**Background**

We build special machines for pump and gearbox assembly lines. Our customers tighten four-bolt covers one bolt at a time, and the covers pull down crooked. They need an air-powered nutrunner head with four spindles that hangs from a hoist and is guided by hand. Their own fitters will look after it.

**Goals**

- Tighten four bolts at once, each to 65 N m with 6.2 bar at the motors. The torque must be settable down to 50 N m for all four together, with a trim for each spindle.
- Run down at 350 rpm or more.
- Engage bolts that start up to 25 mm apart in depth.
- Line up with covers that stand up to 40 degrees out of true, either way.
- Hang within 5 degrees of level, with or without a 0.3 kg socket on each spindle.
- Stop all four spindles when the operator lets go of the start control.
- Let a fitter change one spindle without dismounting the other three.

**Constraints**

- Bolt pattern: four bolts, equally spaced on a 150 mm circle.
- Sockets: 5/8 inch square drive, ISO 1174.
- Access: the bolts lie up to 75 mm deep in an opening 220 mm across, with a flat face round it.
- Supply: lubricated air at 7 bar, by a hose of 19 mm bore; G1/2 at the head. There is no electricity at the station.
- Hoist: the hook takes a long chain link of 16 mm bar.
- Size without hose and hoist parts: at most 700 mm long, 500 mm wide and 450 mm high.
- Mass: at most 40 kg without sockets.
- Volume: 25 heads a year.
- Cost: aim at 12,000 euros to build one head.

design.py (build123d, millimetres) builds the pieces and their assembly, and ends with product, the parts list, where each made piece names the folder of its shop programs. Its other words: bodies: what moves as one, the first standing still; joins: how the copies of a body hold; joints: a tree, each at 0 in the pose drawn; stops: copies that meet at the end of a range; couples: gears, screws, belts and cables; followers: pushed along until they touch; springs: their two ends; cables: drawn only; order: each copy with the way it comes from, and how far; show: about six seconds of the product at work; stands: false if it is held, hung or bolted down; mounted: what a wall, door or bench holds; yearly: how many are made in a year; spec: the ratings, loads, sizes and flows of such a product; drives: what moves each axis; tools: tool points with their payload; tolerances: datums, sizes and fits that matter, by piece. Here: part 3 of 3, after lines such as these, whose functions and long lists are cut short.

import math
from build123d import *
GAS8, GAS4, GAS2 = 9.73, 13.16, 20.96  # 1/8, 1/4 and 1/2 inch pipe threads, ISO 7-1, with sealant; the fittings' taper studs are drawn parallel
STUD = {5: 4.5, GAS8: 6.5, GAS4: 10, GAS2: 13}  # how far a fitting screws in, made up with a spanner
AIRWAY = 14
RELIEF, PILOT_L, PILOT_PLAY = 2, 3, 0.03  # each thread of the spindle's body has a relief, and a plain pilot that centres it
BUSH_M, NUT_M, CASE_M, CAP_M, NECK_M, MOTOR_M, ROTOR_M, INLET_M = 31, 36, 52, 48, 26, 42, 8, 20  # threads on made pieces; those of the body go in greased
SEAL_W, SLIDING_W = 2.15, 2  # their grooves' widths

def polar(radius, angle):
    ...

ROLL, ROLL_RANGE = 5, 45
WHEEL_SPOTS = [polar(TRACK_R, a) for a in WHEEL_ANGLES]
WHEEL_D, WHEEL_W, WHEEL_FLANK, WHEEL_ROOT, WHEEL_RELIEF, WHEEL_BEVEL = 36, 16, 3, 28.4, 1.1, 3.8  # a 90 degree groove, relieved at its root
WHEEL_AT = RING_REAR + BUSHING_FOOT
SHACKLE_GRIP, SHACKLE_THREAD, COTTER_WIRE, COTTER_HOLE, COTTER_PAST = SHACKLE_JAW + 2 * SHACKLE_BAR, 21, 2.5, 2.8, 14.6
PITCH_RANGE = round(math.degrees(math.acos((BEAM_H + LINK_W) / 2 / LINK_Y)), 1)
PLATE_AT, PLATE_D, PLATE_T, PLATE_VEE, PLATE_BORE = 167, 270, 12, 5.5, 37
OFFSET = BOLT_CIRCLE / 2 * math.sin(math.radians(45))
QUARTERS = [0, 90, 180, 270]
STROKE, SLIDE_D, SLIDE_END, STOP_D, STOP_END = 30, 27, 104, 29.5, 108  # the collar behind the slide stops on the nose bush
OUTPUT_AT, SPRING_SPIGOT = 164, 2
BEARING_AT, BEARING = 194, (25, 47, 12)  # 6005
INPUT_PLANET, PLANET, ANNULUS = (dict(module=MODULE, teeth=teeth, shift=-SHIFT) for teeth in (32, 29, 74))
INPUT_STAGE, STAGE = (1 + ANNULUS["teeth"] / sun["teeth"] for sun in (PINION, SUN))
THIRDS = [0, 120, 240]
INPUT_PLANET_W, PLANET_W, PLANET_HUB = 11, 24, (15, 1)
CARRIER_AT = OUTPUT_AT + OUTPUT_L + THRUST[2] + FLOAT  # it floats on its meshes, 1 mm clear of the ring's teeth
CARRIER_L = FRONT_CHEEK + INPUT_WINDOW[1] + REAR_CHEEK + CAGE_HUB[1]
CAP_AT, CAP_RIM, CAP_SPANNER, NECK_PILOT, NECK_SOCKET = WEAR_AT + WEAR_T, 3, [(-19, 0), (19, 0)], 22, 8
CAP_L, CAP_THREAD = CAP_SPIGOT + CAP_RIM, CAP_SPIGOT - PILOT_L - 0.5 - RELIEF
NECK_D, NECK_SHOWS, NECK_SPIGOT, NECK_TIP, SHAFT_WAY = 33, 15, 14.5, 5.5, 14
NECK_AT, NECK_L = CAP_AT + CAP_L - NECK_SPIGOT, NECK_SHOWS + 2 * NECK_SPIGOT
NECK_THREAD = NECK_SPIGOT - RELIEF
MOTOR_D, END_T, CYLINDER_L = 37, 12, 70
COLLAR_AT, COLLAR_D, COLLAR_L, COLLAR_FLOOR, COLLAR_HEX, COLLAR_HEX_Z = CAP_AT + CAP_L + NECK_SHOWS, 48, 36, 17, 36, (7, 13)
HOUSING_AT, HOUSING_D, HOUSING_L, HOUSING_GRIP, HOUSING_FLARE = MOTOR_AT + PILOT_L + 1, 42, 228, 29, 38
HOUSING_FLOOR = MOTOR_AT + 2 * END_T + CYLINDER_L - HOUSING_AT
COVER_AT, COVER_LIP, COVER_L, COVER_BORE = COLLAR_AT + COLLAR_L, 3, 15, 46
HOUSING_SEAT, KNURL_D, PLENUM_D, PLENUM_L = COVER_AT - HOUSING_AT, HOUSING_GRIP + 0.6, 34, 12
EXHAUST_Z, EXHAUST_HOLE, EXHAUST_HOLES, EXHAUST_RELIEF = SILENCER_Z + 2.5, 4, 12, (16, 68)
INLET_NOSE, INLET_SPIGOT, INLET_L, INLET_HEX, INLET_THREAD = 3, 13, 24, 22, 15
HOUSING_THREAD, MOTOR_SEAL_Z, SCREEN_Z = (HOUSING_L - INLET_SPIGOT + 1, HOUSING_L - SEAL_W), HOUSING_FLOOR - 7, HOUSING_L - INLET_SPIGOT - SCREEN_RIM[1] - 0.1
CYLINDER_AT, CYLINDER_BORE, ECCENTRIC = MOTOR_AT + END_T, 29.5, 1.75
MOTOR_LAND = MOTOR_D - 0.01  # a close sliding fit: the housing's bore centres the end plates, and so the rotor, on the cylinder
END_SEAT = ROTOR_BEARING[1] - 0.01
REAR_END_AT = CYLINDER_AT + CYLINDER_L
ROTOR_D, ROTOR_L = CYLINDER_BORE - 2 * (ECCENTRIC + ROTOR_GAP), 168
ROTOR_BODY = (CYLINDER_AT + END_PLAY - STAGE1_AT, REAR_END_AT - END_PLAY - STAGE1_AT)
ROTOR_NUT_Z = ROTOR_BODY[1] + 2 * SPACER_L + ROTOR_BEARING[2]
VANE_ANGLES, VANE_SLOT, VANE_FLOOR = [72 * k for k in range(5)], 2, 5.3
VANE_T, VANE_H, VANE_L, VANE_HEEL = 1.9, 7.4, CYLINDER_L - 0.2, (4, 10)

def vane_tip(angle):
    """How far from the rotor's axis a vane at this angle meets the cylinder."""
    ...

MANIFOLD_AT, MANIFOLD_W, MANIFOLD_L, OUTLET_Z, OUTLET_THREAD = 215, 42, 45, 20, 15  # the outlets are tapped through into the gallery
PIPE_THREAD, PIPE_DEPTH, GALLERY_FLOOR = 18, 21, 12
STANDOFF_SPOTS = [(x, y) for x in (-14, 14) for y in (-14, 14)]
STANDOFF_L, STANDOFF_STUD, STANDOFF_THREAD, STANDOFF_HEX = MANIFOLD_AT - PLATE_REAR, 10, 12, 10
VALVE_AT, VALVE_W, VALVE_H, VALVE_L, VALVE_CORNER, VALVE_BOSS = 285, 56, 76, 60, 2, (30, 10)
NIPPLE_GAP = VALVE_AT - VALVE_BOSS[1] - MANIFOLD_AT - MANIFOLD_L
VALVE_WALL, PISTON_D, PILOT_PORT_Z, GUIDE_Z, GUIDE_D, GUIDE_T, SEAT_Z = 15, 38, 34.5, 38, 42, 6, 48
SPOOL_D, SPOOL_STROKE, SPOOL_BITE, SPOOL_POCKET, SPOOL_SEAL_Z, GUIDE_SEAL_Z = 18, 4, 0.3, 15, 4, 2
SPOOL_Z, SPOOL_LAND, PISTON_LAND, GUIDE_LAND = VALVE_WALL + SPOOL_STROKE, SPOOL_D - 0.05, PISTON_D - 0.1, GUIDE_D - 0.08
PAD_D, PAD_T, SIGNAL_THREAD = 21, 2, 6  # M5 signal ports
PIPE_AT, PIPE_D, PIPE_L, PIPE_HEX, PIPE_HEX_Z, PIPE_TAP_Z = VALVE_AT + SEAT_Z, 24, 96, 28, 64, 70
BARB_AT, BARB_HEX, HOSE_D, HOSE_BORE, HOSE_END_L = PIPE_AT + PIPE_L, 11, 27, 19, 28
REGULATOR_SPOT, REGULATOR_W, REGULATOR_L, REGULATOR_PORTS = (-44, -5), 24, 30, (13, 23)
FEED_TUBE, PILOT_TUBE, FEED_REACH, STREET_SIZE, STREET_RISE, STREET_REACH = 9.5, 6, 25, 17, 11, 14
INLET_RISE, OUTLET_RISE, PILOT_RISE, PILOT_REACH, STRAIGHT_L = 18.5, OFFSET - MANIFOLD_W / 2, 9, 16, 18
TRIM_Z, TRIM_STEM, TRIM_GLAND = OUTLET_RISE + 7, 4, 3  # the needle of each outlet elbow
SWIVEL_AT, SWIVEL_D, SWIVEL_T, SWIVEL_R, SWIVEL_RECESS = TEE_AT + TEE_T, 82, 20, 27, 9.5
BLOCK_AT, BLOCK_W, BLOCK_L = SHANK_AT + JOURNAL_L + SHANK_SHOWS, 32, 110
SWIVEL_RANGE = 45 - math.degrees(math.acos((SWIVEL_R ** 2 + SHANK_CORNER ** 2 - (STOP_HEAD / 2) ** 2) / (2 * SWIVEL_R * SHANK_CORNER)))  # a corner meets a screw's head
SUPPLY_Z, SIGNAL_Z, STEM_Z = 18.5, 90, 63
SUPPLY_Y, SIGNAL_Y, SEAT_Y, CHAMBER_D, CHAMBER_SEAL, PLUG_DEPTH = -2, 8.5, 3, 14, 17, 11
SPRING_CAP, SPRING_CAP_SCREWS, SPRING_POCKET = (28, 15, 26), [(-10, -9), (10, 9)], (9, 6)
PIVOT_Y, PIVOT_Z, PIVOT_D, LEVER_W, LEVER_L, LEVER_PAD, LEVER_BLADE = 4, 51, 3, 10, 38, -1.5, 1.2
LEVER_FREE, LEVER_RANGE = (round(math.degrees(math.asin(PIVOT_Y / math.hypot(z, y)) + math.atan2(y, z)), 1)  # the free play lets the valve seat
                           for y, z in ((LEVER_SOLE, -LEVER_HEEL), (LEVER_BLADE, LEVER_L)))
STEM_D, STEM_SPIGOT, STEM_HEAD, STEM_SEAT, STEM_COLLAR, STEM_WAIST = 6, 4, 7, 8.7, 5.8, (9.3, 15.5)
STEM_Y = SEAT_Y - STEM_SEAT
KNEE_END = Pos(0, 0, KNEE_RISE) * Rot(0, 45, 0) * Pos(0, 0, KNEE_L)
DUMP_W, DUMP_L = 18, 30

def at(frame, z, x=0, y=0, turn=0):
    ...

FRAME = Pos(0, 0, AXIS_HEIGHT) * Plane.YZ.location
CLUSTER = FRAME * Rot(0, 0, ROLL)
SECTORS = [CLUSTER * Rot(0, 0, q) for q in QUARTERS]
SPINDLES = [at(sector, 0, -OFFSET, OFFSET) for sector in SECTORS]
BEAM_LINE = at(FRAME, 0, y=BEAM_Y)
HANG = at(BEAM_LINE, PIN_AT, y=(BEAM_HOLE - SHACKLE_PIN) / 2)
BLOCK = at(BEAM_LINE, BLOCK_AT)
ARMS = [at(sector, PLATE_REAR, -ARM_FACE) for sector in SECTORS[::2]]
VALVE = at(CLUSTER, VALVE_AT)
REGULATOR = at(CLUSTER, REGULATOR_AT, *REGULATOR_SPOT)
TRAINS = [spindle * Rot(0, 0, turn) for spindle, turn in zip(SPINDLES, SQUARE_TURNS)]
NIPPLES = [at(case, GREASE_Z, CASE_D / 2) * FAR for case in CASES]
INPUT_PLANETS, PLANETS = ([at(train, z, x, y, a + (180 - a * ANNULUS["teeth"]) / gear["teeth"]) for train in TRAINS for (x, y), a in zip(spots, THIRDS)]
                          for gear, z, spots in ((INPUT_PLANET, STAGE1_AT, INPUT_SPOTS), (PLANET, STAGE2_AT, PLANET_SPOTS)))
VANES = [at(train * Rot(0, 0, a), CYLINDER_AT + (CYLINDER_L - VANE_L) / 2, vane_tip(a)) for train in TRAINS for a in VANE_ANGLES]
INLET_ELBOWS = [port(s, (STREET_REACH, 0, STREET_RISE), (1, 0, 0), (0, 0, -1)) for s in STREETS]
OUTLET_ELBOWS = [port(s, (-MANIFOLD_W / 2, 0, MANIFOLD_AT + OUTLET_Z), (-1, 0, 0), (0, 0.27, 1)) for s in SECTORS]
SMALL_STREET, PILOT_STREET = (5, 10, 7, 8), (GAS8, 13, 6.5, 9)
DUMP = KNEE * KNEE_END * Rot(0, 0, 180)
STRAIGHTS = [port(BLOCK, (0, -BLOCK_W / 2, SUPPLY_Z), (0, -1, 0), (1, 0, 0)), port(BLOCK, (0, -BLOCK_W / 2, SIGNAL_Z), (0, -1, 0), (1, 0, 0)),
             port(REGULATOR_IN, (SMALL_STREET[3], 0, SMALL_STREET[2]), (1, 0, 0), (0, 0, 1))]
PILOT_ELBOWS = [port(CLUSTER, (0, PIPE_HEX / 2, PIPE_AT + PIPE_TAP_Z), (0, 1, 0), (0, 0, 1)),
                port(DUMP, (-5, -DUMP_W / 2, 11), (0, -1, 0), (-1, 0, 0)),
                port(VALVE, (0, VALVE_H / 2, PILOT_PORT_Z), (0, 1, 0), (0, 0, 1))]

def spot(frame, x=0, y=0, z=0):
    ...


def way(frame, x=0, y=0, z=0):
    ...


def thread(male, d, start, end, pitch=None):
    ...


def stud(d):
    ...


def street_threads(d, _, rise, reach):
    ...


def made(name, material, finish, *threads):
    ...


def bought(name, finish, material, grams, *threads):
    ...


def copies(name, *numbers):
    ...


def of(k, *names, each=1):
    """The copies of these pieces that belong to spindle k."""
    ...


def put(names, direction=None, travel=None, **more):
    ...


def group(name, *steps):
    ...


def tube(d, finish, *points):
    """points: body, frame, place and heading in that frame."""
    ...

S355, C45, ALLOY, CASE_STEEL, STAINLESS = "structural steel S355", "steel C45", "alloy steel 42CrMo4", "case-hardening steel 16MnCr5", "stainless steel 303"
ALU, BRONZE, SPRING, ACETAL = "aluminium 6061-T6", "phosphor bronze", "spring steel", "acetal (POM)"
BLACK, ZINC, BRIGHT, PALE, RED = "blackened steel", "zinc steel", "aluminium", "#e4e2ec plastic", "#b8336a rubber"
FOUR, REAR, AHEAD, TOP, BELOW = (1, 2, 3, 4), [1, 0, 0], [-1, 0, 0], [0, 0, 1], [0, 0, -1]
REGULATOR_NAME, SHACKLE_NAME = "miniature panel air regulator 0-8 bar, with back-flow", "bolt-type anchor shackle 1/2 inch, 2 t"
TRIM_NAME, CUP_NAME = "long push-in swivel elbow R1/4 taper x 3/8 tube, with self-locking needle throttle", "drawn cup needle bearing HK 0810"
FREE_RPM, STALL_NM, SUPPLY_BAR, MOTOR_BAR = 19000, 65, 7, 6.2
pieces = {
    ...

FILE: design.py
    **made("Gear cap", C45, BLACK, thread(True, CAP_M, 0, CAP_THREAD), thread(False, NECK_M, CAP_L, CAP_L - NECK_SOCKET)),
    **made("Neck", STAINLESS, "stainless steel", thread(True, NECK_M, NECK_TIP, NECK_THREAD), thread(True, NECK_M, NECK_L - NECK_TIP, NECK_L - NECK_THREAD)),
    **made("Collar", C45, BLACK, thread(False, NECK_M, 0, NECK_SOCKET), thread(False, MOTOR_M, COLLAR_L, COLLAR_FLOOR + PILOT_L + RELIEF)),
    **made("Exhaust cover", ALU, BRIGHT),
    **made("Motor housing", "aluminium 7075-T6", BRIGHT, thread(True, MOTOR_M, 0, HOUSING_SEAT - RELIEF), thread(False, INLET_M, *HOUSING_THREAD[::-1])),
    **made("Front end plate", BRONZE, "bronze"), **made("Rear end plate", BRONZE, "bronze"), **made("Cylinder", ALLOY, "steel"),
    **made("Rotor", CASE_STEEL, "steel", thread(True, ROTOR_M, ROTOR_L, ROTOR_NUT_Z)), **made("Vane", "phenolic laminate", "#7a4a26 plastic"),
    **made("Rotor spacer", C45, "steel"),
    **made("Inlet adaptor", "free-cutting steel 11SMnPb30", BLACK, thread(True, INLET_M, INLET_NOSE, INLET_SPIGOT - SEAL_W), thread(False, GAS4, INLET_L, INLET_L - INLET_THREAD)),
    **made("Standoff", STAINLESS, "stainless steel", thread(True, 6, STANDOFF_L + STANDOFF_STUD, STANDOFF_L + RELIEF)),
    **made("Manifold", ALU, BRIGHT, thread(False, GAS2, MANIFOLD_L, MANIFOLD_L - PIPE_THREAD),
           *[thread(False, GAS4, (*polar(MANIFOLD_W / 2, q), OUTLET_Z), (*polar(MANIFOLD_W / 2 - OUTLET_THREAD, q), OUTLET_Z)) for q in QUARTERS],
           *[thread(False, 6, (x, y, 0), (x, y, STANDOFF_THREAD)) for x, y in STANDOFF_SPOTS]),
    **made("Valve body", ALU, BRIGHT, thread(False, GAS2, -VALVE_BOSS[1], PIPE_THREAD - VALVE_BOSS[1]),
           thread(False, 5, (0, VALVE_H / 2, PILOT_PORT_Z), (0, VALVE_H / 2 - SIGNAL_THREAD, PILOT_PORT_Z))),
    **made("Spool", STAINLESS, "stainless steel"), **made("Spool spring", SPRING, "steel"), **made("Spool guide", "brass C360", "brass"),
    **made("Seat pad", "rubber NBR", "black rubber"),
    **made("Inlet pipe", STAINLESS, "stainless steel", thread(False, GAS2, PIPE_L, PIPE_L - PIPE_THREAD),
           thread(False, 5, (0, PIPE_HEX / 2, PIPE_TAP_Z), (0, AIRWAY / 2, PIPE_TAP_Z))),
    **made("Regulator holder", "stainless steel 304", "stainless steel"),
    **made("Swivel housing", C45, ZINC), **made("Swivel liner", BRONZE, "bronze"), **made("Friction washer", ACETAL, "white plastic"),
    **made("Retainer", "stainless steel 304", "stainless steel"), **made("Swivel shank", C45, ZINC),
    **made("Start block", ALU, BRIGHT, *[thread(False, 5, (0, -BLOCK_W / 2, z), (0, SIGNAL_THREAD - BLOCK_W / 2, z)) for z in (SUPPLY_Z, SIGNAL_Z)]),
    **made("End cap", ALU, BRIGHT), **made("Spring cap", ALU, BRIGHT), **made("Lever fork", C45, BLACK), **made("Start lever", C45, BLACK),
    **made("Valve stem", STAINLESS, "stainless steel"), **made("Stem spring", SPRING, "steel"),
    **made("Guide wheel", "stainless steel 420", "stainless steel"), **made("Wheel spacer", STAINLESS, "stainless steel"),

    "Hoist link": bought("long chain link DIN 763 16 x 100", "dark grey paint", "steel", 445),
    "Shackle": bought(SHACKLE_NAME, ZINC, "steel", 210),
    "Shackle bolt": bought(SHACKLE_NAME, ZINC, "steel", 135, thread(True, 16, -SHACKLE_GRIP, -SHACKLE_GRIP - SHACKLE_THREAD, 2)),  # M16 stands for its 5/8 UNC thread
    "Shackle nut": bought(SHACKLE_NAME, ZINC, "steel", 30, thread(False, 16, 0, 13, 2)),
    "Spring cotter": {**bought("spring cotter clip 2.5 mm, DIN 11024", ZINC, "spring steel", 3), "flexible": True},
    "Swivel screw": bought("low-head socket cap screw DIN 7984 M8 x 30", ZINC, "steel", 14, thread(True, 8, 0, -30)),
    "Planet pin": bought("hardened ground pin 8 h6 x 35, 60 HRC", "steel", "steel", 13.7),
    "Input pin": bought("hardened ground pin 8 h6 x 22, 60 HRC", "steel", "steel", 8.6),
    "Motor dowel": bought("coiled spring pin ISO 8750 3 x 12", BLACK, "spring steel", 0.5),
    "Lever pin": bought("coiled spring pin ISO 8750 3 x 18", BLACK, "spring steel", 0.7),
    "Grip": bought("rubber grip sleeve 20 x 28 x 88", "#5c5f66 rubber", "rubber", 32),
    "Needle bearing": bought("drawn cup needle bearing HK 2516", "steel", "steel", 27),
    "Planet bearing": bought(CUP_NAME, "steel", "steel", 3), "Input bearing": bought(CUP_NAME, "steel", "steel", 3),
    "Thrust washer": bought("hardened thrust washer AS 1226", "steel", "spring steel", 3),
    "Grease nipple": bought("flush grease nipple DIN 3405 A, M6 x 1 short taper", ZINC, "steel", 1.5, thread(True, 6, 0, -4)),
    "Silencer": bought("knitted stainless wire mesh tape, 8 wide, wound 2 thick", "stainless steel", "stainless steel", 4),
    "Circlip": {**bought("circlip DIN 471 25 x 1.2", BLACK, "spring steel", 2), "flexible": True},
    "Wave washer": {**bought("single-turn wave spring 29 x 37, 95 N at 2 mm", "stainless steel", "spring steel", 1.5), "flexible": True},
    "Inlet screen": bought("stainless mesh thimble strainer 12 x 10, rim 18", "stainless steel", "steel", 1.5),
    "Street elbow": bought("brass street elbow R1/4 taper", "brass", "brass", 45, *street_threads(GAS4, STREET_SIZE, STREET_RISE, STREET_REACH)),
    "Inlet elbow": bought("push-in swivel elbow R1/4 taper x 3/8 tube", "chrome", "brass", 40, stud(GAS4)),
    "Outlet elbow": bought(TRIM_NAME, "chrome", "brass", 52, stud(GAS4)), "Trim needle": bought(TRIM_NAME, "chrome", "brass", 5),
    "Pilot elbow": bought("push-in swivel elbow M5 x 6 tube, with sealing ring", "black plastic", "PBT-GF30", 5, stud(5)),
    "Straight fitting": bought("push-in fitting M5 x 6 tube, with sealing ring", "chrome", "brass", 7, stud(5)),
    "Signal elbow": bought("brass street elbow M5, with sealing ring", "brass", "brass", 9, *street_threads(*SMALL_STREET)),
    "Pilot street elbow": bought("brass street elbow R1/8 taper", "brass", "brass", 17, *street_threads(*PILOT_STREET)),
    "Knee": bought("brass 45 degree male elbow R1/8 taper", "brass", "brass", 15, stud(GAS8),
                   thread(True, GAS8, tuple(spot(KNEE_END)), tuple(spot(KNEE_END, z=STUD[GAS8])))),
    "Quick exhaust valve": bought("quick exhaust valve G1/8", "black plastic", "aluminium", 24, thread(False, GAS8, 0, STUD[GAS8] + 0.5),
                                  thread(False, 5, (-5, -DUMP_W / 2, 11), (-5, SIGNAL_THREAD - DUMP_W / 2, 11))),
    "Regulator": bought(REGULATOR_NAME, "black plastic", "aluminium", 60, thread(True, 16, 0, -15),
                        thread(False, 5, (0, REGULATOR_W / 2, REGULATOR_PORTS[0]), (0, REGULATOR_W / 2 - SIGNAL_THREAD, REGULATOR_PORTS[0])),
                        thread(False, GAS8, (0, -REGULATOR_W / 2, REGULATOR_PORTS[1]), (0, STUD[GAS8] + 1 - REGULATOR_W / 2, REGULATOR_PORTS[1]))),
    "Regulator nut": bought("panel nut M16 x 1", "black plastic", "aluminium", 6, thread(False, 16, 0, 14)),
    "Regulator knob": bought(REGULATOR_NAME, "brass", "brass", 35),
    "Nipple": bought("brass hex nipple R1/2 taper x 41", "brass", "brass", 68, stud(GAS2), thread(True, GAS2, NIPPLE_GAP, NIPPLE_GAP + STUD[GAS2])),
    "Hose barb": bought("brass hose barb R1/2 taper x 3/4", "brass", "brass", 70, stud(GAS2)),
    "Hose end": bought("air hose 19 x 27, 20 bar", RED, "rubber NBR", 12),
    "Hose clamp": {**bought("stepless ear clamp 28 mm", "stainless steel", "stainless steel", 2), "flexible": True},
    **{name: {"bought": size} for name, size in {  # every screw and nut goes in with locking compound
        "Foot bolt": "ISO4017 M16x65", "Foot washer": "ISO7089 M16", "Foot nut": "ISO4032 M16", "Stop block screw": "ISO10642 M6x16",
        "Wheel washer": "ISO7089 M8", "Wheel screw": "ISO7380 M8x35", "Roll stop screw": "ISO4762 M8x10", "Handle screw": "ISO4762 M8x40",
        "Bracket screw": "ISO4762 M8x25", "Flange screw": "ISO4762 M4x12", "Standoff screw": "ISO4762 M6x20", "Holder screw": "ISO4762 M4x8",
        "Bar screw": "ISO4762 M10x40", "Bar washer": "ISO7089 M10", "Retainer screw": "ISO7380 M6x12", "Block screw": "ISO4762 M4x25", "Gallery plug": "ISO4026 M8x8",
        "End cap screw": "ISO4762 M4x12", "Spring cap screw": "ISO4762 M3x16", "Fork screw": "ISO7380 M3x12",
        "Output bearing inner": "BEARING 6005", "Output bearing outer": "BEARING 6005", "Rotor bearing inner": "BEARING 6900", "Rotor bearing outer": "BEARING 6900",
        "Wheel bearing inner": "BEARING 6901", "Wheel bearing outer": "BEARING 6901", "Rotor nut": "ISO4032 M8",
        "Motor seal": "ORING 36.5x1.5", "Inlet seal": "ORING 18x1.5", "Spool seal": "ORING 35x1.5", "Guide seal": "ORING 39x1.5", "Flange seal": "ORING 42x1.5",
        "Bore seal": "ORING 18x1.5", "Seat seal": "ORING 5x2", "Chamber seal": "ORING 14x1.5"}.items()},
}

SPINDLE_FIXED = ("Reaction bracket", "Locknut", "Nose housing", "Nose bush", "Needle bearing", "Output bearing outer", "Gear case", "Grease nipple", "Wear washer", "Gear cap",
                 "Neck", "Collar", "Exhaust cover", "Silencer", "Motor housing", "Motor seal", "Front end plate", "Cylinder", "Rear end plate", "Motor dowel",
                 "Inlet adaptor", "Inlet seal", "Inlet screen", "Street elbow", "Inlet elbow", "Standoff", "Standoff screw", "Outlet elbow", "Handle screw")
BUSHINGS = copies("Wheel bushing", 1, 2) + copies("Eccentric bushing", 1, 2)
bodies = {
    "hanger": ["Hoist link-1", "Shackle-1", "Shackle bolt-1", "Shackle nut-1", "Spring cotter-1"],
    "frame": ["Ring-1", "Foot-1", "Beam-1", "Tee plate-1", "Stop block-1", "Swivel housing-1", "Swivel liner-1", "Friction washer-1", *BUSHINGS,
              *[c for name in ("Foot bolt", "Foot nut", "Stop block screw", "Swivel screw") for c in copies(name, 1, 2)],
              *[c for k in FOUR for c in of(k, "Foot washer", "Wheel spacer", "Wheel washer", "Wheel screw") + of(k, "Wheel bearing inner", each=2)]],
    "cluster": ["Spindle plate-1", "Manifold-1", "Nipple-1", "Valve body-1", "Spool spring-1", "Spool guide-1", "Bore seal-1", "Guide seal-1", "Flange seal-1",
                "Inlet pipe-1", "Seat pad-1", "Hose barb-1", "Hose end-1", "Regulator holder-1", "Regulator-1", "Regulator nut-1", "Signal elbow-1",
                "Pilot street elbow-1", "Knee-1", "Quick exhaust valve-1", "Straight fitting-3", *copies("Pilot elbow", 1, 2, 3), *copies("Flange screw", *FOUR),
                *[c for name in ("Roll stop screw", "Handle bracket", "Handle bar", "Bar screw", "Bar washer", "Grip", "Hose clamp", "Holder screw")
                  for c in copies(name, 1, 2)],
                *[c for k in FOUR for c in of(k, *SPINDLE_FIXED) + of(k, "Bracket screw", "Rotor bearing outer", each=2)]],
    "start handle": ["Swivel shank-1", "Wave washer-1", "Retainer-1", "Retainer screw-1", "Start block-1", "End cap-1", "Stem spring-1", "Chamber seal-1",
                     "Spring cap-1", "Lever fork-1", "Lever pin-1", *copies("Block screw", *FOUR),
                     *[c for name in ("Gallery plug", "End cap screw", "Spring cap screw", "Fork screw", "Straight fitting") for c in copies(name, 1, 2)]],
    "start lever": ["Start lever-1"], "start stem": ["Valve stem-1", "Seat seal-1"], "spool": ["Spool-1", "Spool seal-1"], "knob": ["Regulator knob-1"],
}
PIVOT = at(BLOCK, PIVOT_Z, y=BLOCK_W / 2 + PIVOT_Y)
joints = [
    {"name": "pitch", "type": "hinge", "on": "hanger", "moves": "frame", "at": spot(HANG), "axis": [0, 1, 0], "range": [-PITCH_RANGE, PITCH_RANGE]},
    {"name": "roll", "type": "hinge", "on": "frame", "moves": "cluster", "at": spot(FRAME, z=PLATE_AT + PLATE_T / 2), "axis": REAR,
     "range": [-ROLL_RANGE - ROLL, ROLL_RANGE - ROLL], "holds_by": "hand"},  # it rolls freely; the operator holds a side handle
    {"name": "swivel", "type": "hinge", "on": "frame", "moves": "start handle", "at": spot(BEAM_LINE, z=SWIVEL_AT + SWIVEL_T), "axis": REAR,
     "range": [-round(SWIVEL_RANGE, 1), round(SWIVEL_RANGE, 1)], "holds_by": ["Wave washer-1", "Friction washer-1"]},
    {"name": "start", "type": "hinge", "on": "start handle", "moves": "start lever", "at": spot(PIVOT), "axis": [0, 1, 0], "range": [-LEVER_FREE, LEVER_RANGE], "holds_by": "hand"},
    {"name": "start stem", "type": "slide", "on": "start handle", "moves": "start stem", "at": spot(BLOCK, 0, SEAT_Y, STEM_Z), "axis": BELOW, "range": [0, 2]},
    {"name": "main valve", "type": "slide", "on": "cluster", "moves": "spool", "at": spot(VALVE, z=GUIDE_Z), "axis": AHEAD, "range": [0, SPOOL_STROKE], "holds_by": "load"},
    {"name": "torque setting", "type": "hinge", "on": "cluster", "moves": "knob", "at": spot(REGULATOR, z=-20), "axis": REAR,
     "holds_by": ["Regulator knob-1", "Regulator-1"]},
]
stops = [
    *[{"joint": "pitch", "at": end, "between": ["Beam-1", "Hoist link-1"]} for end in joints[0]["range"]],
    {"joint": "roll", "at": ROLL_RANGE - ROLL, "between": ["Roll stop screw-1", "Stop block-1"]},
    {"joint": "roll", "at": -ROLL_RANGE - ROLL, "between": ["Roll stop screw-2", "Stop block-1"]},
    *[{"joint": "swivel", "at": end, "between": ["Swivel shank-1", "Swivel screw-1"]} for end in joints[2]["range"]],
    *[{"joint": "start", "at": end, "between": ["Start lever-1", "Start block-1"]} for end in joints[3]["range"]],
    {"joint": "main valve", "at": 0, "between": ["Spool-1", "Seat pad-1"]}, {"joint": "main valve", "at": SPOOL_STROKE, "between": ["Spool-1", "Valve body-1"]},
]
joins = [["Beam-1", "Foot-1", "weld"], ["Beam-1", "Tee plate-1", "weld"],  # 5 mm MAG fillets; their beads are not drawn
         ["Hoist link-1", "Shackle-1", "linked"], ["Swivel liner-1", "Swivel housing-1", "press"], ["Lever pin-1", "Lever fork-1", "press"],
         ["Hose end-1", "Hose barb-1", "press"],  # pushed over the barb
         ["Seat pad-1", "Inlet pipe-1", "glue"],  # bonded into its recess with an oil-proof adhesive
         ["Spring cotter-1", "Shackle bolt-1", "clamp"],  # it springs over the bolt
         *[[clamp, "Hose end-1", "crimp"] for clamp in copies("Hose clamp", 1, 2)], *[[f"Grip-{n}", f"Handle bar-{n}", "press"] for n in (1, 2)]]
springs = [
    {"copy": "Stem spring-1", "from": ["start handle", spot(BLOCK, 0, -BLOCK_W / 2 - SPRING_POCKET[1], STEM_Z)], "to": ["start stem", spot(BLOCK, 0, STEM_Y + STEM_SPIGOT, STEM_Z)]},
    {"copy": "Spool spring-1", "from": ["cluster", spot(VALVE, z=VALVE_WALL)], "to": ["spool", spot(VALVE, z=SPOOL_Z + SPOOL_POCKET)]},
]
followers = [{"joint": "start stem", "between": ["Valve stem-1", "Start lever-1"], "toward": -1}]
couples, drives, spindle_steps, wheel_steps = [], [], [], []

for k, (s, (x, y)) in enumerate(zip(SPINDLES, WHEEL_SPOTS), 1):
    one = lambda name: f"{name}-{k}"
    planets, pins, input_planets, input_pins, input_cups = (of(k, name, each=3) for name in ("Planet", "Planet pin", "Input planet", "Input pin", "Input bearing"))
    cups, vanes = of(k, "Planet bearing", each=6), of(k, "Vane", each=5)
    inner, outer, spacers = (of(k, name, each=2) for name in ("Rotor bearing inner", "Rotor bearing outer", "Rotor spacer"))
    wheel_rings = list(zip(*(of(k, name, each=2) for name in ("Wheel bearing inner", "Wheel bearing outer"))))

    bodies[f"wheel {k}"] = [one("Guide wheel"), *[ring for _, ring in wheel_rings]]
    bodies[f"output {k}"] = of(k, "Output spindle", "Output bearing inner", "Circlip", "Thrust washer", "Slide spring") + pins
    bodies[f"adapter {k}"] = of(k, "Socket adapter")
    bodies[f"carrier {k}"] = of(k, "Carrier", "Sun") + input_pins
    bodies[f"rotor {k}"] = of(k, "Rotor", "Rotor nut") + inner + spacers
    bodies[f"needle {k}"] = of(k, "Trim needle")
    joints += [  # a positive turn tightens a right-hand thread
        {"name": f"wheel {k}", "type": "hinge", "on": "frame", "moves": f"wheel {k}", "at": spot(FRAME, x, y, WHEEL_AT + WHEEL_W / 2), "axis": REAR},
        {"name": f"spindle {k}", "type": "hinge", "on": "cluster", "moves": f"output {k}", "at": spot(s, z=BEARING_AT), "axis": AHEAD},
        {"name": f"slide {k}", "type": "slide", "on": f"output {k}", "moves": f"adapter {k}", "at": spot(s, z=OUTPUT_AT), "axis": REAR, "range": [0, STROKE]},
        {"name": f"carrier {k}", "type": "hinge", "on": "cluster", "moves": f"carrier {k}", "at": spot(s, z=CARRIER_AT + CARRIER_L / 2), "axis": AHEAD},
        {"name": f"rotor {k}", "type": "hinge", "on": "cluster", "moves": f"rotor {k}", "at": spot(s, z=REAR_END_AT), "axis": AHEAD},
        {"name": f"trim {k}", "type": "hinge", "on": "cluster", "moves": f"needle {k}", "at": spot(OUTLET_ELBOWS[k - 1], z=TRIM_Z + TRIM_GLAND),
         "axis": way(OUTLET_ELBOWS[k - 1], z=-1), "holds_by": of(k, "Trim needle", "Outlet elbow")}]
    couples += [{"follows": f"wheel {k}", "drive": "roll", "between": [one("Guide wheel"), "Spindle plate-1"], "friction": True},
                {"follows": f"carrier {k}", "drive": f"spindle {k}", "ratio": STAGE, "between": [one("Sun"), planets[0]]},
                {"follows": f"rotor {k}", "drive": f"carrier {k}", "ratio": INPUT_STAGE, "between": [one("Rotor"), input_planets[0]]}]
    stages = ((f"output {k}", f"spindle {k}", one("Output spindle"), PLANET, PLANETS, PLANET_W, zip("abc", planets, zip(cups[::2], cups[1::2]), pins)),
              (f"carrier {k}", f"carrier {k}", one("Carrier"), INPUT_PLANET, INPUT_PLANETS, INPUT_PLANET_W, zip("def", input_planets, zip(input_cups), input_pins)))
    cage_steps = {}
    for on, drive, cage, gear, places, width, members in stages:
        cage_steps[cage] = []
        for (letter, wheel_copy, bearings, pin_copy), place, angle in zip(members, places[3 * (k - 1):], THIRDS):
            name = f"planet {k}{letter}"
            bodies[name] = [wheel_copy, *bearings]
            joints.append({"name": name, "type": "hinge", "on": on, "moves": name, "at": spot(place, z=width / 2), "axis": AHEAD})
            couples.append({"follows": name, "drive": drive, "ratio": -ANNULUS["teeth"] / gear["teeth"], "between": [wheel_copy, one("Gear case")]})
            joins += [[pin_copy, cage, "press"], *[[bearing, wheel_copy, "press"] for bearing in bearings]]
            cage_steps[cage] += [group(name, put(wheel_copy), *[put(bearing, end, 14) for bearing, end in zip(bearings, (AHEAD, REAR))]),
                                 put(f"@{name}", way(TRAINS[k - 1], *polar(1, angle)), 22), put(pin_copy, REAR, width + 14)]
    for j, (blade, angle) in enumerate(zip(vanes, VANE_ANGLES)):
        name, place = f"vane {k}{'abcde'[j]}", VANES[5 * (k - 1) + j]
        bodies[name] = [blade]
        joints.append({"name": name, "type": "slide", "on": f"rotor {k}", "moves": name, "at": spot(place, -VANE_H / 2, 0, VANE_L / 2), "axis": way(place, x=1),
                       "range": [round(VANE_FLOOR + VANE_H - vane_tip(angle), 2), round(vane_tip(0) - vane_tip(angle) + 0.05, 2)], "holds_by": "load"})
        followers.append({"joint": name, "between": [blade, one("Cylinder")], "toward": 1})  # air and its own speed press it out, not a spring
    stops += [{"joint": f"slide {k}", "at": 0, "between": of(k, "Socket adapter", "Nose bush")},
              {"joint": f"slide {k}", "at": STROKE, "between": of(k, "Socket adapter", "Output spindle")}]
    springs.append({"copy": one("Slide spring"), "from": [f"output {k}", spot(s, z=OUTPUT_AT + SPRING_SPIGOT)], "to": [f"adapter {k}", spot(s, z=STOP_END)]})
    joins += [[*of(k, a, b), "press"] for a, b in (("Needle bearing", "Nose housing"), ("Output bearing inner", "Output spindle"), ("Motor dowel", "Rear end plate"))]
    joins += [[outer[0], one("Front end plate"), "press"], [outer[1], one("Rear end plate"), "press"], *[[ring, one("Rotor"), "press"] for ring in inner],
              *[[ring, one("Guide wheel"), "press"] for _, ring in wheel_rings]]
    drives.append({"joint": f"spindle {k}", "by": of(k, "Cylinder", "Rotor"), "rated": STALL_NM / 2, "peak": STALL_NM, "speed": round(FREE_RPM / INPUT_STAGE / STAGE * 6), "brake": False})

    wheel_steps.append([group(f"wheel {k}", put(one("Guide wheel")), put(list(wheel_rings[0]), AHEAD, 10), put(one("Wheel spacer"), REAR, 14),
                              put(list(wheel_rings[1]), REAR, 10), put(BUSHINGS[k - 1], AHEAD, 20)),
                        put(f"@wheel {k}", way(FRAME, x, y), 45), put(one("Wheel washer"), REAR, 10), put(one("Wheel screw"), REAR, 40)])
    spindle_steps.append(group(
        f"spindle {k}", put(one("Nose housing")), put(one("Needle bearing"), REAR, 60),
        group(f"output {k}", put(one("Output spindle")), *cage_steps[one("Output spindle")],
              put(of(k, "Output bearing inner", "Output bearing outer"), AHEAD, 45), put(one("Circlip"), AHEAD, 35)),
        put(f"@output {k}", REAR, 60), put(one("Gear case"), REAR, 60), put(one("Grease nipple"), way(NIPPLES[k - 1], z=1), 8),
        put(one("Sun"), REAR, 75), put(one("Thrust washer"), REAR, 45),
        group(f"carrier {k}", put(one("Carrier")), *cage_steps[one("Carrier")]),
        put(f"@carrier {k}", REAR, 45), put(one("Wear washer"), REAR, 15), put(one("Gear cap"), REAR, 15),
        put(one("Neck"), REAR, 18), put(one("Collar"), REAR, 18),
        group(f"motor {k}", put(one("Rotor")), put(spacers[0], REAR, 25),
              group(f"rear end {k}", put(one("Rear end plate")), put(one("Motor dowel"), AHEAD, 10), put([inner[1], outer[1]], REAR, 12)),
              put(f"@rear end {k}", REAR, 28), put(spacers[1], REAR, 15), put(one("Rotor nut"), REAR, 10),
              put(one("Cylinder"), AHEAD, 150), put(vanes, AHEAD, 150), put(one("Front end plate"), AHEAD, 80), put([inner[0], outer[0]], AHEAD, 80)),
        group(f"power end {k}", put(one("Motor housing")), put(one("Inlet screen"), REAR, 28),
              group(f"inlet {k}", put(one("Inlet adaptor")), put(one("Inlet seal"), AHEAD, 15)), put(f"@inlet {k}", REAR, 18),
              put(one("Motor seal"), AHEAD, 95), put(f"@motor {k}", AHEAD, 105), put(one("Silencer"), in_place="wound"), put(one("Exhaust cover"), AHEAD, 105)),
        put(f"@power end {k}", REAR, 90), put(one("Street elbow"), REAR, 14), put(one("Inlet elbow"), way(INLET_ELBOWS[k - 1], z=1), 14),
        put(one("Slide spring"), AHEAD, 90), put(one("Socket adapter"), AHEAD, 110), put(one("Nose bush"), AHEAD, 110), put(one("Reaction bracket"), AHEAD, 195)))

C_TOP, C_BELOW, C_NEAR = way(CLUSTER, y=1), way(CLUSTER, y=-1), way(CLUSTER, x=-1)
order = [
    put("Ring-1"), put("Stop block-1", REAR, 20), put(copies("Stop block screw", 1, 2), REAR, 20), *wheel_steps[0], *wheel_steps[1],
    *spindle_steps,
    group("main valve", put("Valve body-1"), put("Nipple-1", AHEAD, 16), put("Pilot elbow-3", C_TOP, 8), put("Spool spring-1", REAR, 48),
          group("spool", put("Spool-1"), put("Spool seal-1", AHEAD, 8)), put("@spool", REAR, 45),
          group("guide", put("Spool guide-1"), put("Bore seal-1", AHEAD, 6), put("Guide seal-1", AHEAD, 6)), put("@guide", REAR, 25), put("Flange seal-1", REAR, 6),
          group("inlet pipe", put("Inlet pipe-1"), put("Seat pad-1", AHEAD, 6), put("Pilot elbow-1", C_TOP, 8), put("Hose barb-1", REAR, 16)),
          put("@inlet pipe", REAR, 15), put(copies("Flange screw", *FOUR), REAR, 16), put("Hose end-1", REAR, 30), put(copies("Hose clamp", 1, 2), REAR, 25)),
    group("regulator", put("Regulator holder-1"), put("Regulator-1", REAR, 30), put("Regulator nut-1", AHEAD, 28), put("Regulator knob-1", AHEAD, 12),
          put("Signal elbow-1", C_TOP, 8), put("Straight fitting-3", REAR, 8), put("Pilot street elbow-1", C_BELOW, 10), put("Knee-1", REAR, 10),
          put("Quick exhaust valve-1", way(DUMP, z=1), 10), put("Pilot elbow-2", way(PILOT_ELBOWS[1], z=1), 8)),
    group("cluster", put("Spindle plate-1"), put(copies("Roll stop screw", 1, 2), AHEAD, 14),
          group("manifold", put("Manifold-1"), put(copies("Standoff", *FOUR), AHEAD, 14),
                *[put(of(k, "Outlet elbow", "Trim needle"), way(OUTLET_ELBOWS[k - 1], z=1), 14) for k in FOUR]),
          put("@manifold", REAR, 20), put(copies("Standoff screw", *FOUR), AHEAD, 24), put("@main valve", REAR, 16),
          *[step for k in FOUR for step in (  # each bracket comes in on its spindle's flats, and is screwed down where it then lies
              put(f"@spindle {k}", REAR, 500), put(of(k, "Bracket screw", each=2), REAR, 28), put(f"Locknut-{k}", AHEAD, 170))],
          put("@regulator", C_NEAR, 80), put(copies("Holder screw", 1, 2), C_NEAR, 14),
          *[step for n, arm in enumerate(ARMS, 1) for step in (
              group(f"handle {n}", put(f"Handle bar-{n}"), put(f"Grip-{n}", way(arm, x=1), 95), put(f"Handle bracket-{n}", way(arm, x=1), 10),
                    put(f"Bar washer-{n}", way(arm, x=1), 20), put(f"Bar screw-{n}", way(arm, x=1), 45)), put(f"@handle {n}", REAR, 20))],
          put(copies("Handle screw", *FOUR), REAR, 45)),
    put("@cluster", path=[[0, 0, 8], [450, 0, 0]]), *wheel_steps[2], *wheel_steps[3],  # the ring lies flat, and the plate goes into the Vs of the fixed wheels
    group("beam", put("Foot-1"), put("Beam-1", REAR, 20), put("Tee plate-1", REAR, 20)), put("@beam", TOP, 80),
    put(copies("Foot washer", 1, 2), REAR, 10), put(copies("Foot bolt", 1, 2), REAR, 70), put(copies("Foot washer", 3, 4), AHEAD, 25), put(copies("Foot nut", 1, 2), AHEAD, 25),
    group("swivel", put("Swivel housing-1"), put("Swivel liner-1", REAR, 14), put("Swivel shank-1", REAR, 18), put("Friction washer-1", AHEAD, 12),
          put("Wave washer-1", AHEAD, 12), put("Retainer-1", AHEAD, 12), put("Retainer screw-1", AHEAD, 20)),
    put("@swivel", REAR, 20), put(copies("Swivel screw", 1, 2), REAR, 35),
    group("start valve", put("Start block-1"), put("Gallery plug-1", AHEAD, 12), put("Gallery plug-2", REAR, 12), put("End cap-1", REAR, 10), put(copies("End cap screw", 1, 2), REAR, 18),
          group("stem", put("Valve stem-1"), put("Seat seal-1", TOP, 20)), put("@stem", BELOW, 38), put("Stem spring-1", BELOW, 20), put("Chamber seal-1", BELOW, 10),
          put("Spring cap-1", BELOW, 12), put(copies("Spring cap screw", 1, 2), BELOW, 24), put(copies("Straight fitting", 1, 2), BELOW, 8),
          put("Lever fork-1", TOP, 10), put(copies("Fork screw", 1, 2), TOP, 16), put("Start lever-1", TOP, 12), put("Lever pin-1", [0, -1, 0], 22)),
    put("@start valve", [0, -1, 0], 40), put(copies("Block screw", *FOUR), [0, -1, 0], 34),
    group("shackle", put("Shackle-1"), put("Hoist link-1", TOP, 20)),
    put("@shackle", TOP, 40), put("Shackle bolt-1", [0, -1, 0], 75), put("Shackle nut-1", [0, 1, 0], 25), put("Spring cotter-1", TOP, 30),
]

# Air, the only supply: 7 bar, lubricated, about 60 l/s free, from the plant's filter, regulator and lockable dump valve.
# Power: hose 19 mm bore > inlet pipe > main valve > manifold > four needle elbows and 3/8 inch tubes > screen and vane motor of each spindle > silencer.
# Pilot: inlet pipe > teal tube > start valve > pale tube > regulator > quick exhaust valve > short tube > behind the spool's piston.
# The spindles tighten until they stall. The brass knob sets the motors' pressure, and so the torque of all four: 65 N m at 6.2 bar, 42 N m at 4.
# A stalled vane motor still passes air, so each needle trims its own spindle's torque, and its speed.
# Torque must be set on the real joint: on a hard one the rotors' run-on adds up to four fifths, which gears and adapters bear.
# Letting go of the start lever vents the pilot; the main valve shuts, the line empties through the motors, and the sockets come free. There are no electrics.
LANE = OFFSET - STREET_REACH - INLET_RISE
cables = [
    tube(HOSE_D, RED, ("cluster", CLUSTER, (0, 0, BARB_AT + BARB_HEX + HOSE_END_L), (0, 0, 1)), ("cluster", CLUSTER, (0, -15, 520), (0, -0.6, 1)),
         ("frame", FRAME, (8, -78, 581), (0, -1.6, 1)), ("hanger", FRAME, (15, -166, 621), (0, -2.8, 1))),
    *[tube(FEED_TUBE, PALE, ("cluster", outlet, (FEED_REACH - 10, 0, OUTLET_RISE), (1, 0, 0)), ("cluster", sector, (-OFFSET - 8, LANE, 335), (0, 0.05, 1)),
           ("cluster", sector, (-OFFSET - 10, LANE + 1, 420), (0, 0, 1)), ("cluster", inlet, (FEED_REACH - 10, 0, INLET_RISE), (-1, 0, 0)))
      for sector, outlet, inlet in zip(SECTORS, OUTLET_ELBOWS, INLET_ELBOWS)],
    # Both long pilot tubes lie between the upper motors and roll with them, clear of the knurls; each has slack for full roll and full swivel at once
    tube(PILOT_TUBE, "#2a8ca8 plastic", ("start handle", STRAIGHTS[0], (0, 0, STRAIGHT_L - 8), (0, 0, 1)), ("cluster", CLUSTER, (4, 62, 491), (0.2, -1, -0.1)),
         ("cluster", CLUSTER, (28, 20, 468), (0, -0.4, -1)), ("cluster", PILOT_ELBOWS[0], (PILOT_REACH - 6, 0, PILOT_RISE), (-1, 0, 0))),
    tube(PILOT_TUBE, PALE, ("start handle", STRAIGHTS[1], (0, 0, STRAIGHT_L - 8), (0, 0, 1)), ("cluster", CLUSTER, (0, 64, 560), (-0.1, -1, -0.3)),
         ("cluster", CLUSTER, (-22, 10, 512), (-0.3, -0.5, -1)), ("cluster", CLUSTER, (-37, 8, 450), (-0.15, 0.12, -1)),
         ("cluster", STRAIGHTS[2], (0, 0, STRAIGHT_L - 8), (0, 0, -1))),
    tube(PILOT_TUBE, PALE, ("cluster", PILOT_ELBOWS[1], (PILOT_REACH - 6, 0, PILOT_RISE), (1, 0, 0)), ("cluster", CLUSTER, (-14, 40, 366), (0.4, 0.7, -1)),
         ("cluster", PILOT_ELBOWS[2], (PILOT_REACH - 6, 0, PILOT_RISE), (-1, 0, 0))),
]

# The rotor runs just clear of the cylinder, so the faces that centre it are held close.
SEAT_POSITION, BORE_POSITION = 0.02, 0.01
END_RIM, CYLINDER_RIM = ([MOTOR_LAND / 2, 0, length / 2] for length in (END_T, CYLINDER_L))

tolerances = {
    "Motor housing": {"features": [{"at": [MOTOR_D / 2, 0, z], "size": "H6"} for z in (EXHAUST_RELIEF[0] / 2, MOTOR_SEAL_Z - 2, HOUSING_FLOOR - 2)]},
    "Rotor": {"features": [{"at": [-ROTOR_D / 2, 0, sum(ROTOR_BODY) / 2], "size": "h6"}]},
    "Cylinder": {"datums": [[0, (MOTOR_D + CYLINDER_BORE) / 4, 0], CYLINDER_RIM],
                 "features": [{"at": CYLINDER_RIM, "size": "h5"}, {"at": [ECCENTRIC + CYLINDER_BORE / 2, 0, CYLINDER_L / 2], "size": "H6", "position": BORE_POSITION}]},
    **{name: {"datums": [[MOTOR_D / 2 - 1, 0, face], END_RIM],
              "features": [{"at": END_RIM, "size": "h6"}, {"at": [END_SEAT / 2, 0, END_T / 2], "size": "H7", "position": SEAT_POSITION}]}
       for name, face in (("Front end plate", END_T), ("Rear end plate", 0))},
}

slides = lambda travel: {f"slide {k}": travel for k in FOUR}
turns = lambda angle: {f"spindle {k}": angle for k in FOUR}

product = {
    "name": "Suspended four-spindle pneumatic nutrunner head",
    "yearly": 25,
    "pieces": pieces, "bodies": bodies, "joins": joins, "joints": joints, "stops": stops, "couples": couples, "followers": followers,
    "springs": springs, "cables": cables, "drives": drives, "order": order, "tolerances": tolerances,
    "tools": [{"on": f"Socket adapter-{k}", "at": spot(s), "payload_kg": 0.3} for k, s in enumerate(SPINDLES, 1)],  # a deep socket and its nut
    "show": [
        {"move": {"roll": -30, "pitch": 4, "swivel": 15, "torque setting": 90}, "seconds": 1},
        {"move": {"roll": 20, "pitch": 0, "swivel": 0}, "seconds": 1},
        {"move": slides(STROKE - 3), "seconds": 0.6},
        {"move": {"start": LEVER_RANGE, "main valve": SPOOL_STROKE}, "seconds": 0.3},
        {"move": {**turns(1080), **slides(8)}, "seconds": 2.2, "steady": True},
        {"move": {**turns(1140), "main valve": 1}, "seconds": 0.5},
        {"move": {"start": 0, "main valve": 0}, "seconds": 0.3},
        {"move": {"roll": 0, **slides(0)}, "seconds": 0.8},
    ],
    "stands": False, "mounted": ["Hoist link-1"],
    "spec": {
        "grams": 34000,
        "flows": [
            {"of": "air", "bar": SUPPLY_BAR, "in": spot(CLUSTER, z=BARB_AT + BARB_HEX), "out": spot(OUTLET_ELBOWS[0], FEED_REACH - 12, 0, OUTLET_RISE),
             "open": {"main valve": SPOOL_STROKE}, "shut": {"main valve": 0}, "bore": 6},
            {"of": "air", "bar": SUPPLY_BAR, "in": spot(STRAIGHTS[0], z=8), "out": spot(STRAIGHTS[1], z=8), "open": {"start": LEVER_RANGE}, "shut": {"start": 0}, "bore": 1},
            *[{"of": "air", "bar": MOTOR_BAR, "in": spot(elbow, FEED_REACH - 12, 0, INLET_RISE), "out": spot(s, (HOUSING_D + COVER_BORE) / 4, 0, COVER_AT + COVER_L - 0.5)}
              for s, elbow in zip(SPINDLES, INLET_ELBOWS)]],
        "loads": [{"joint": "spindle 1", "newton_metres": STALL_NM}, {"in": "Valve body-1", "bar": SUPPLY_BAR}, {"in": "Motor housing-1", "bar": MOTOR_BAR}],
        "mates": [["Inlet pipe-1", "G1/2"]],
    },
}
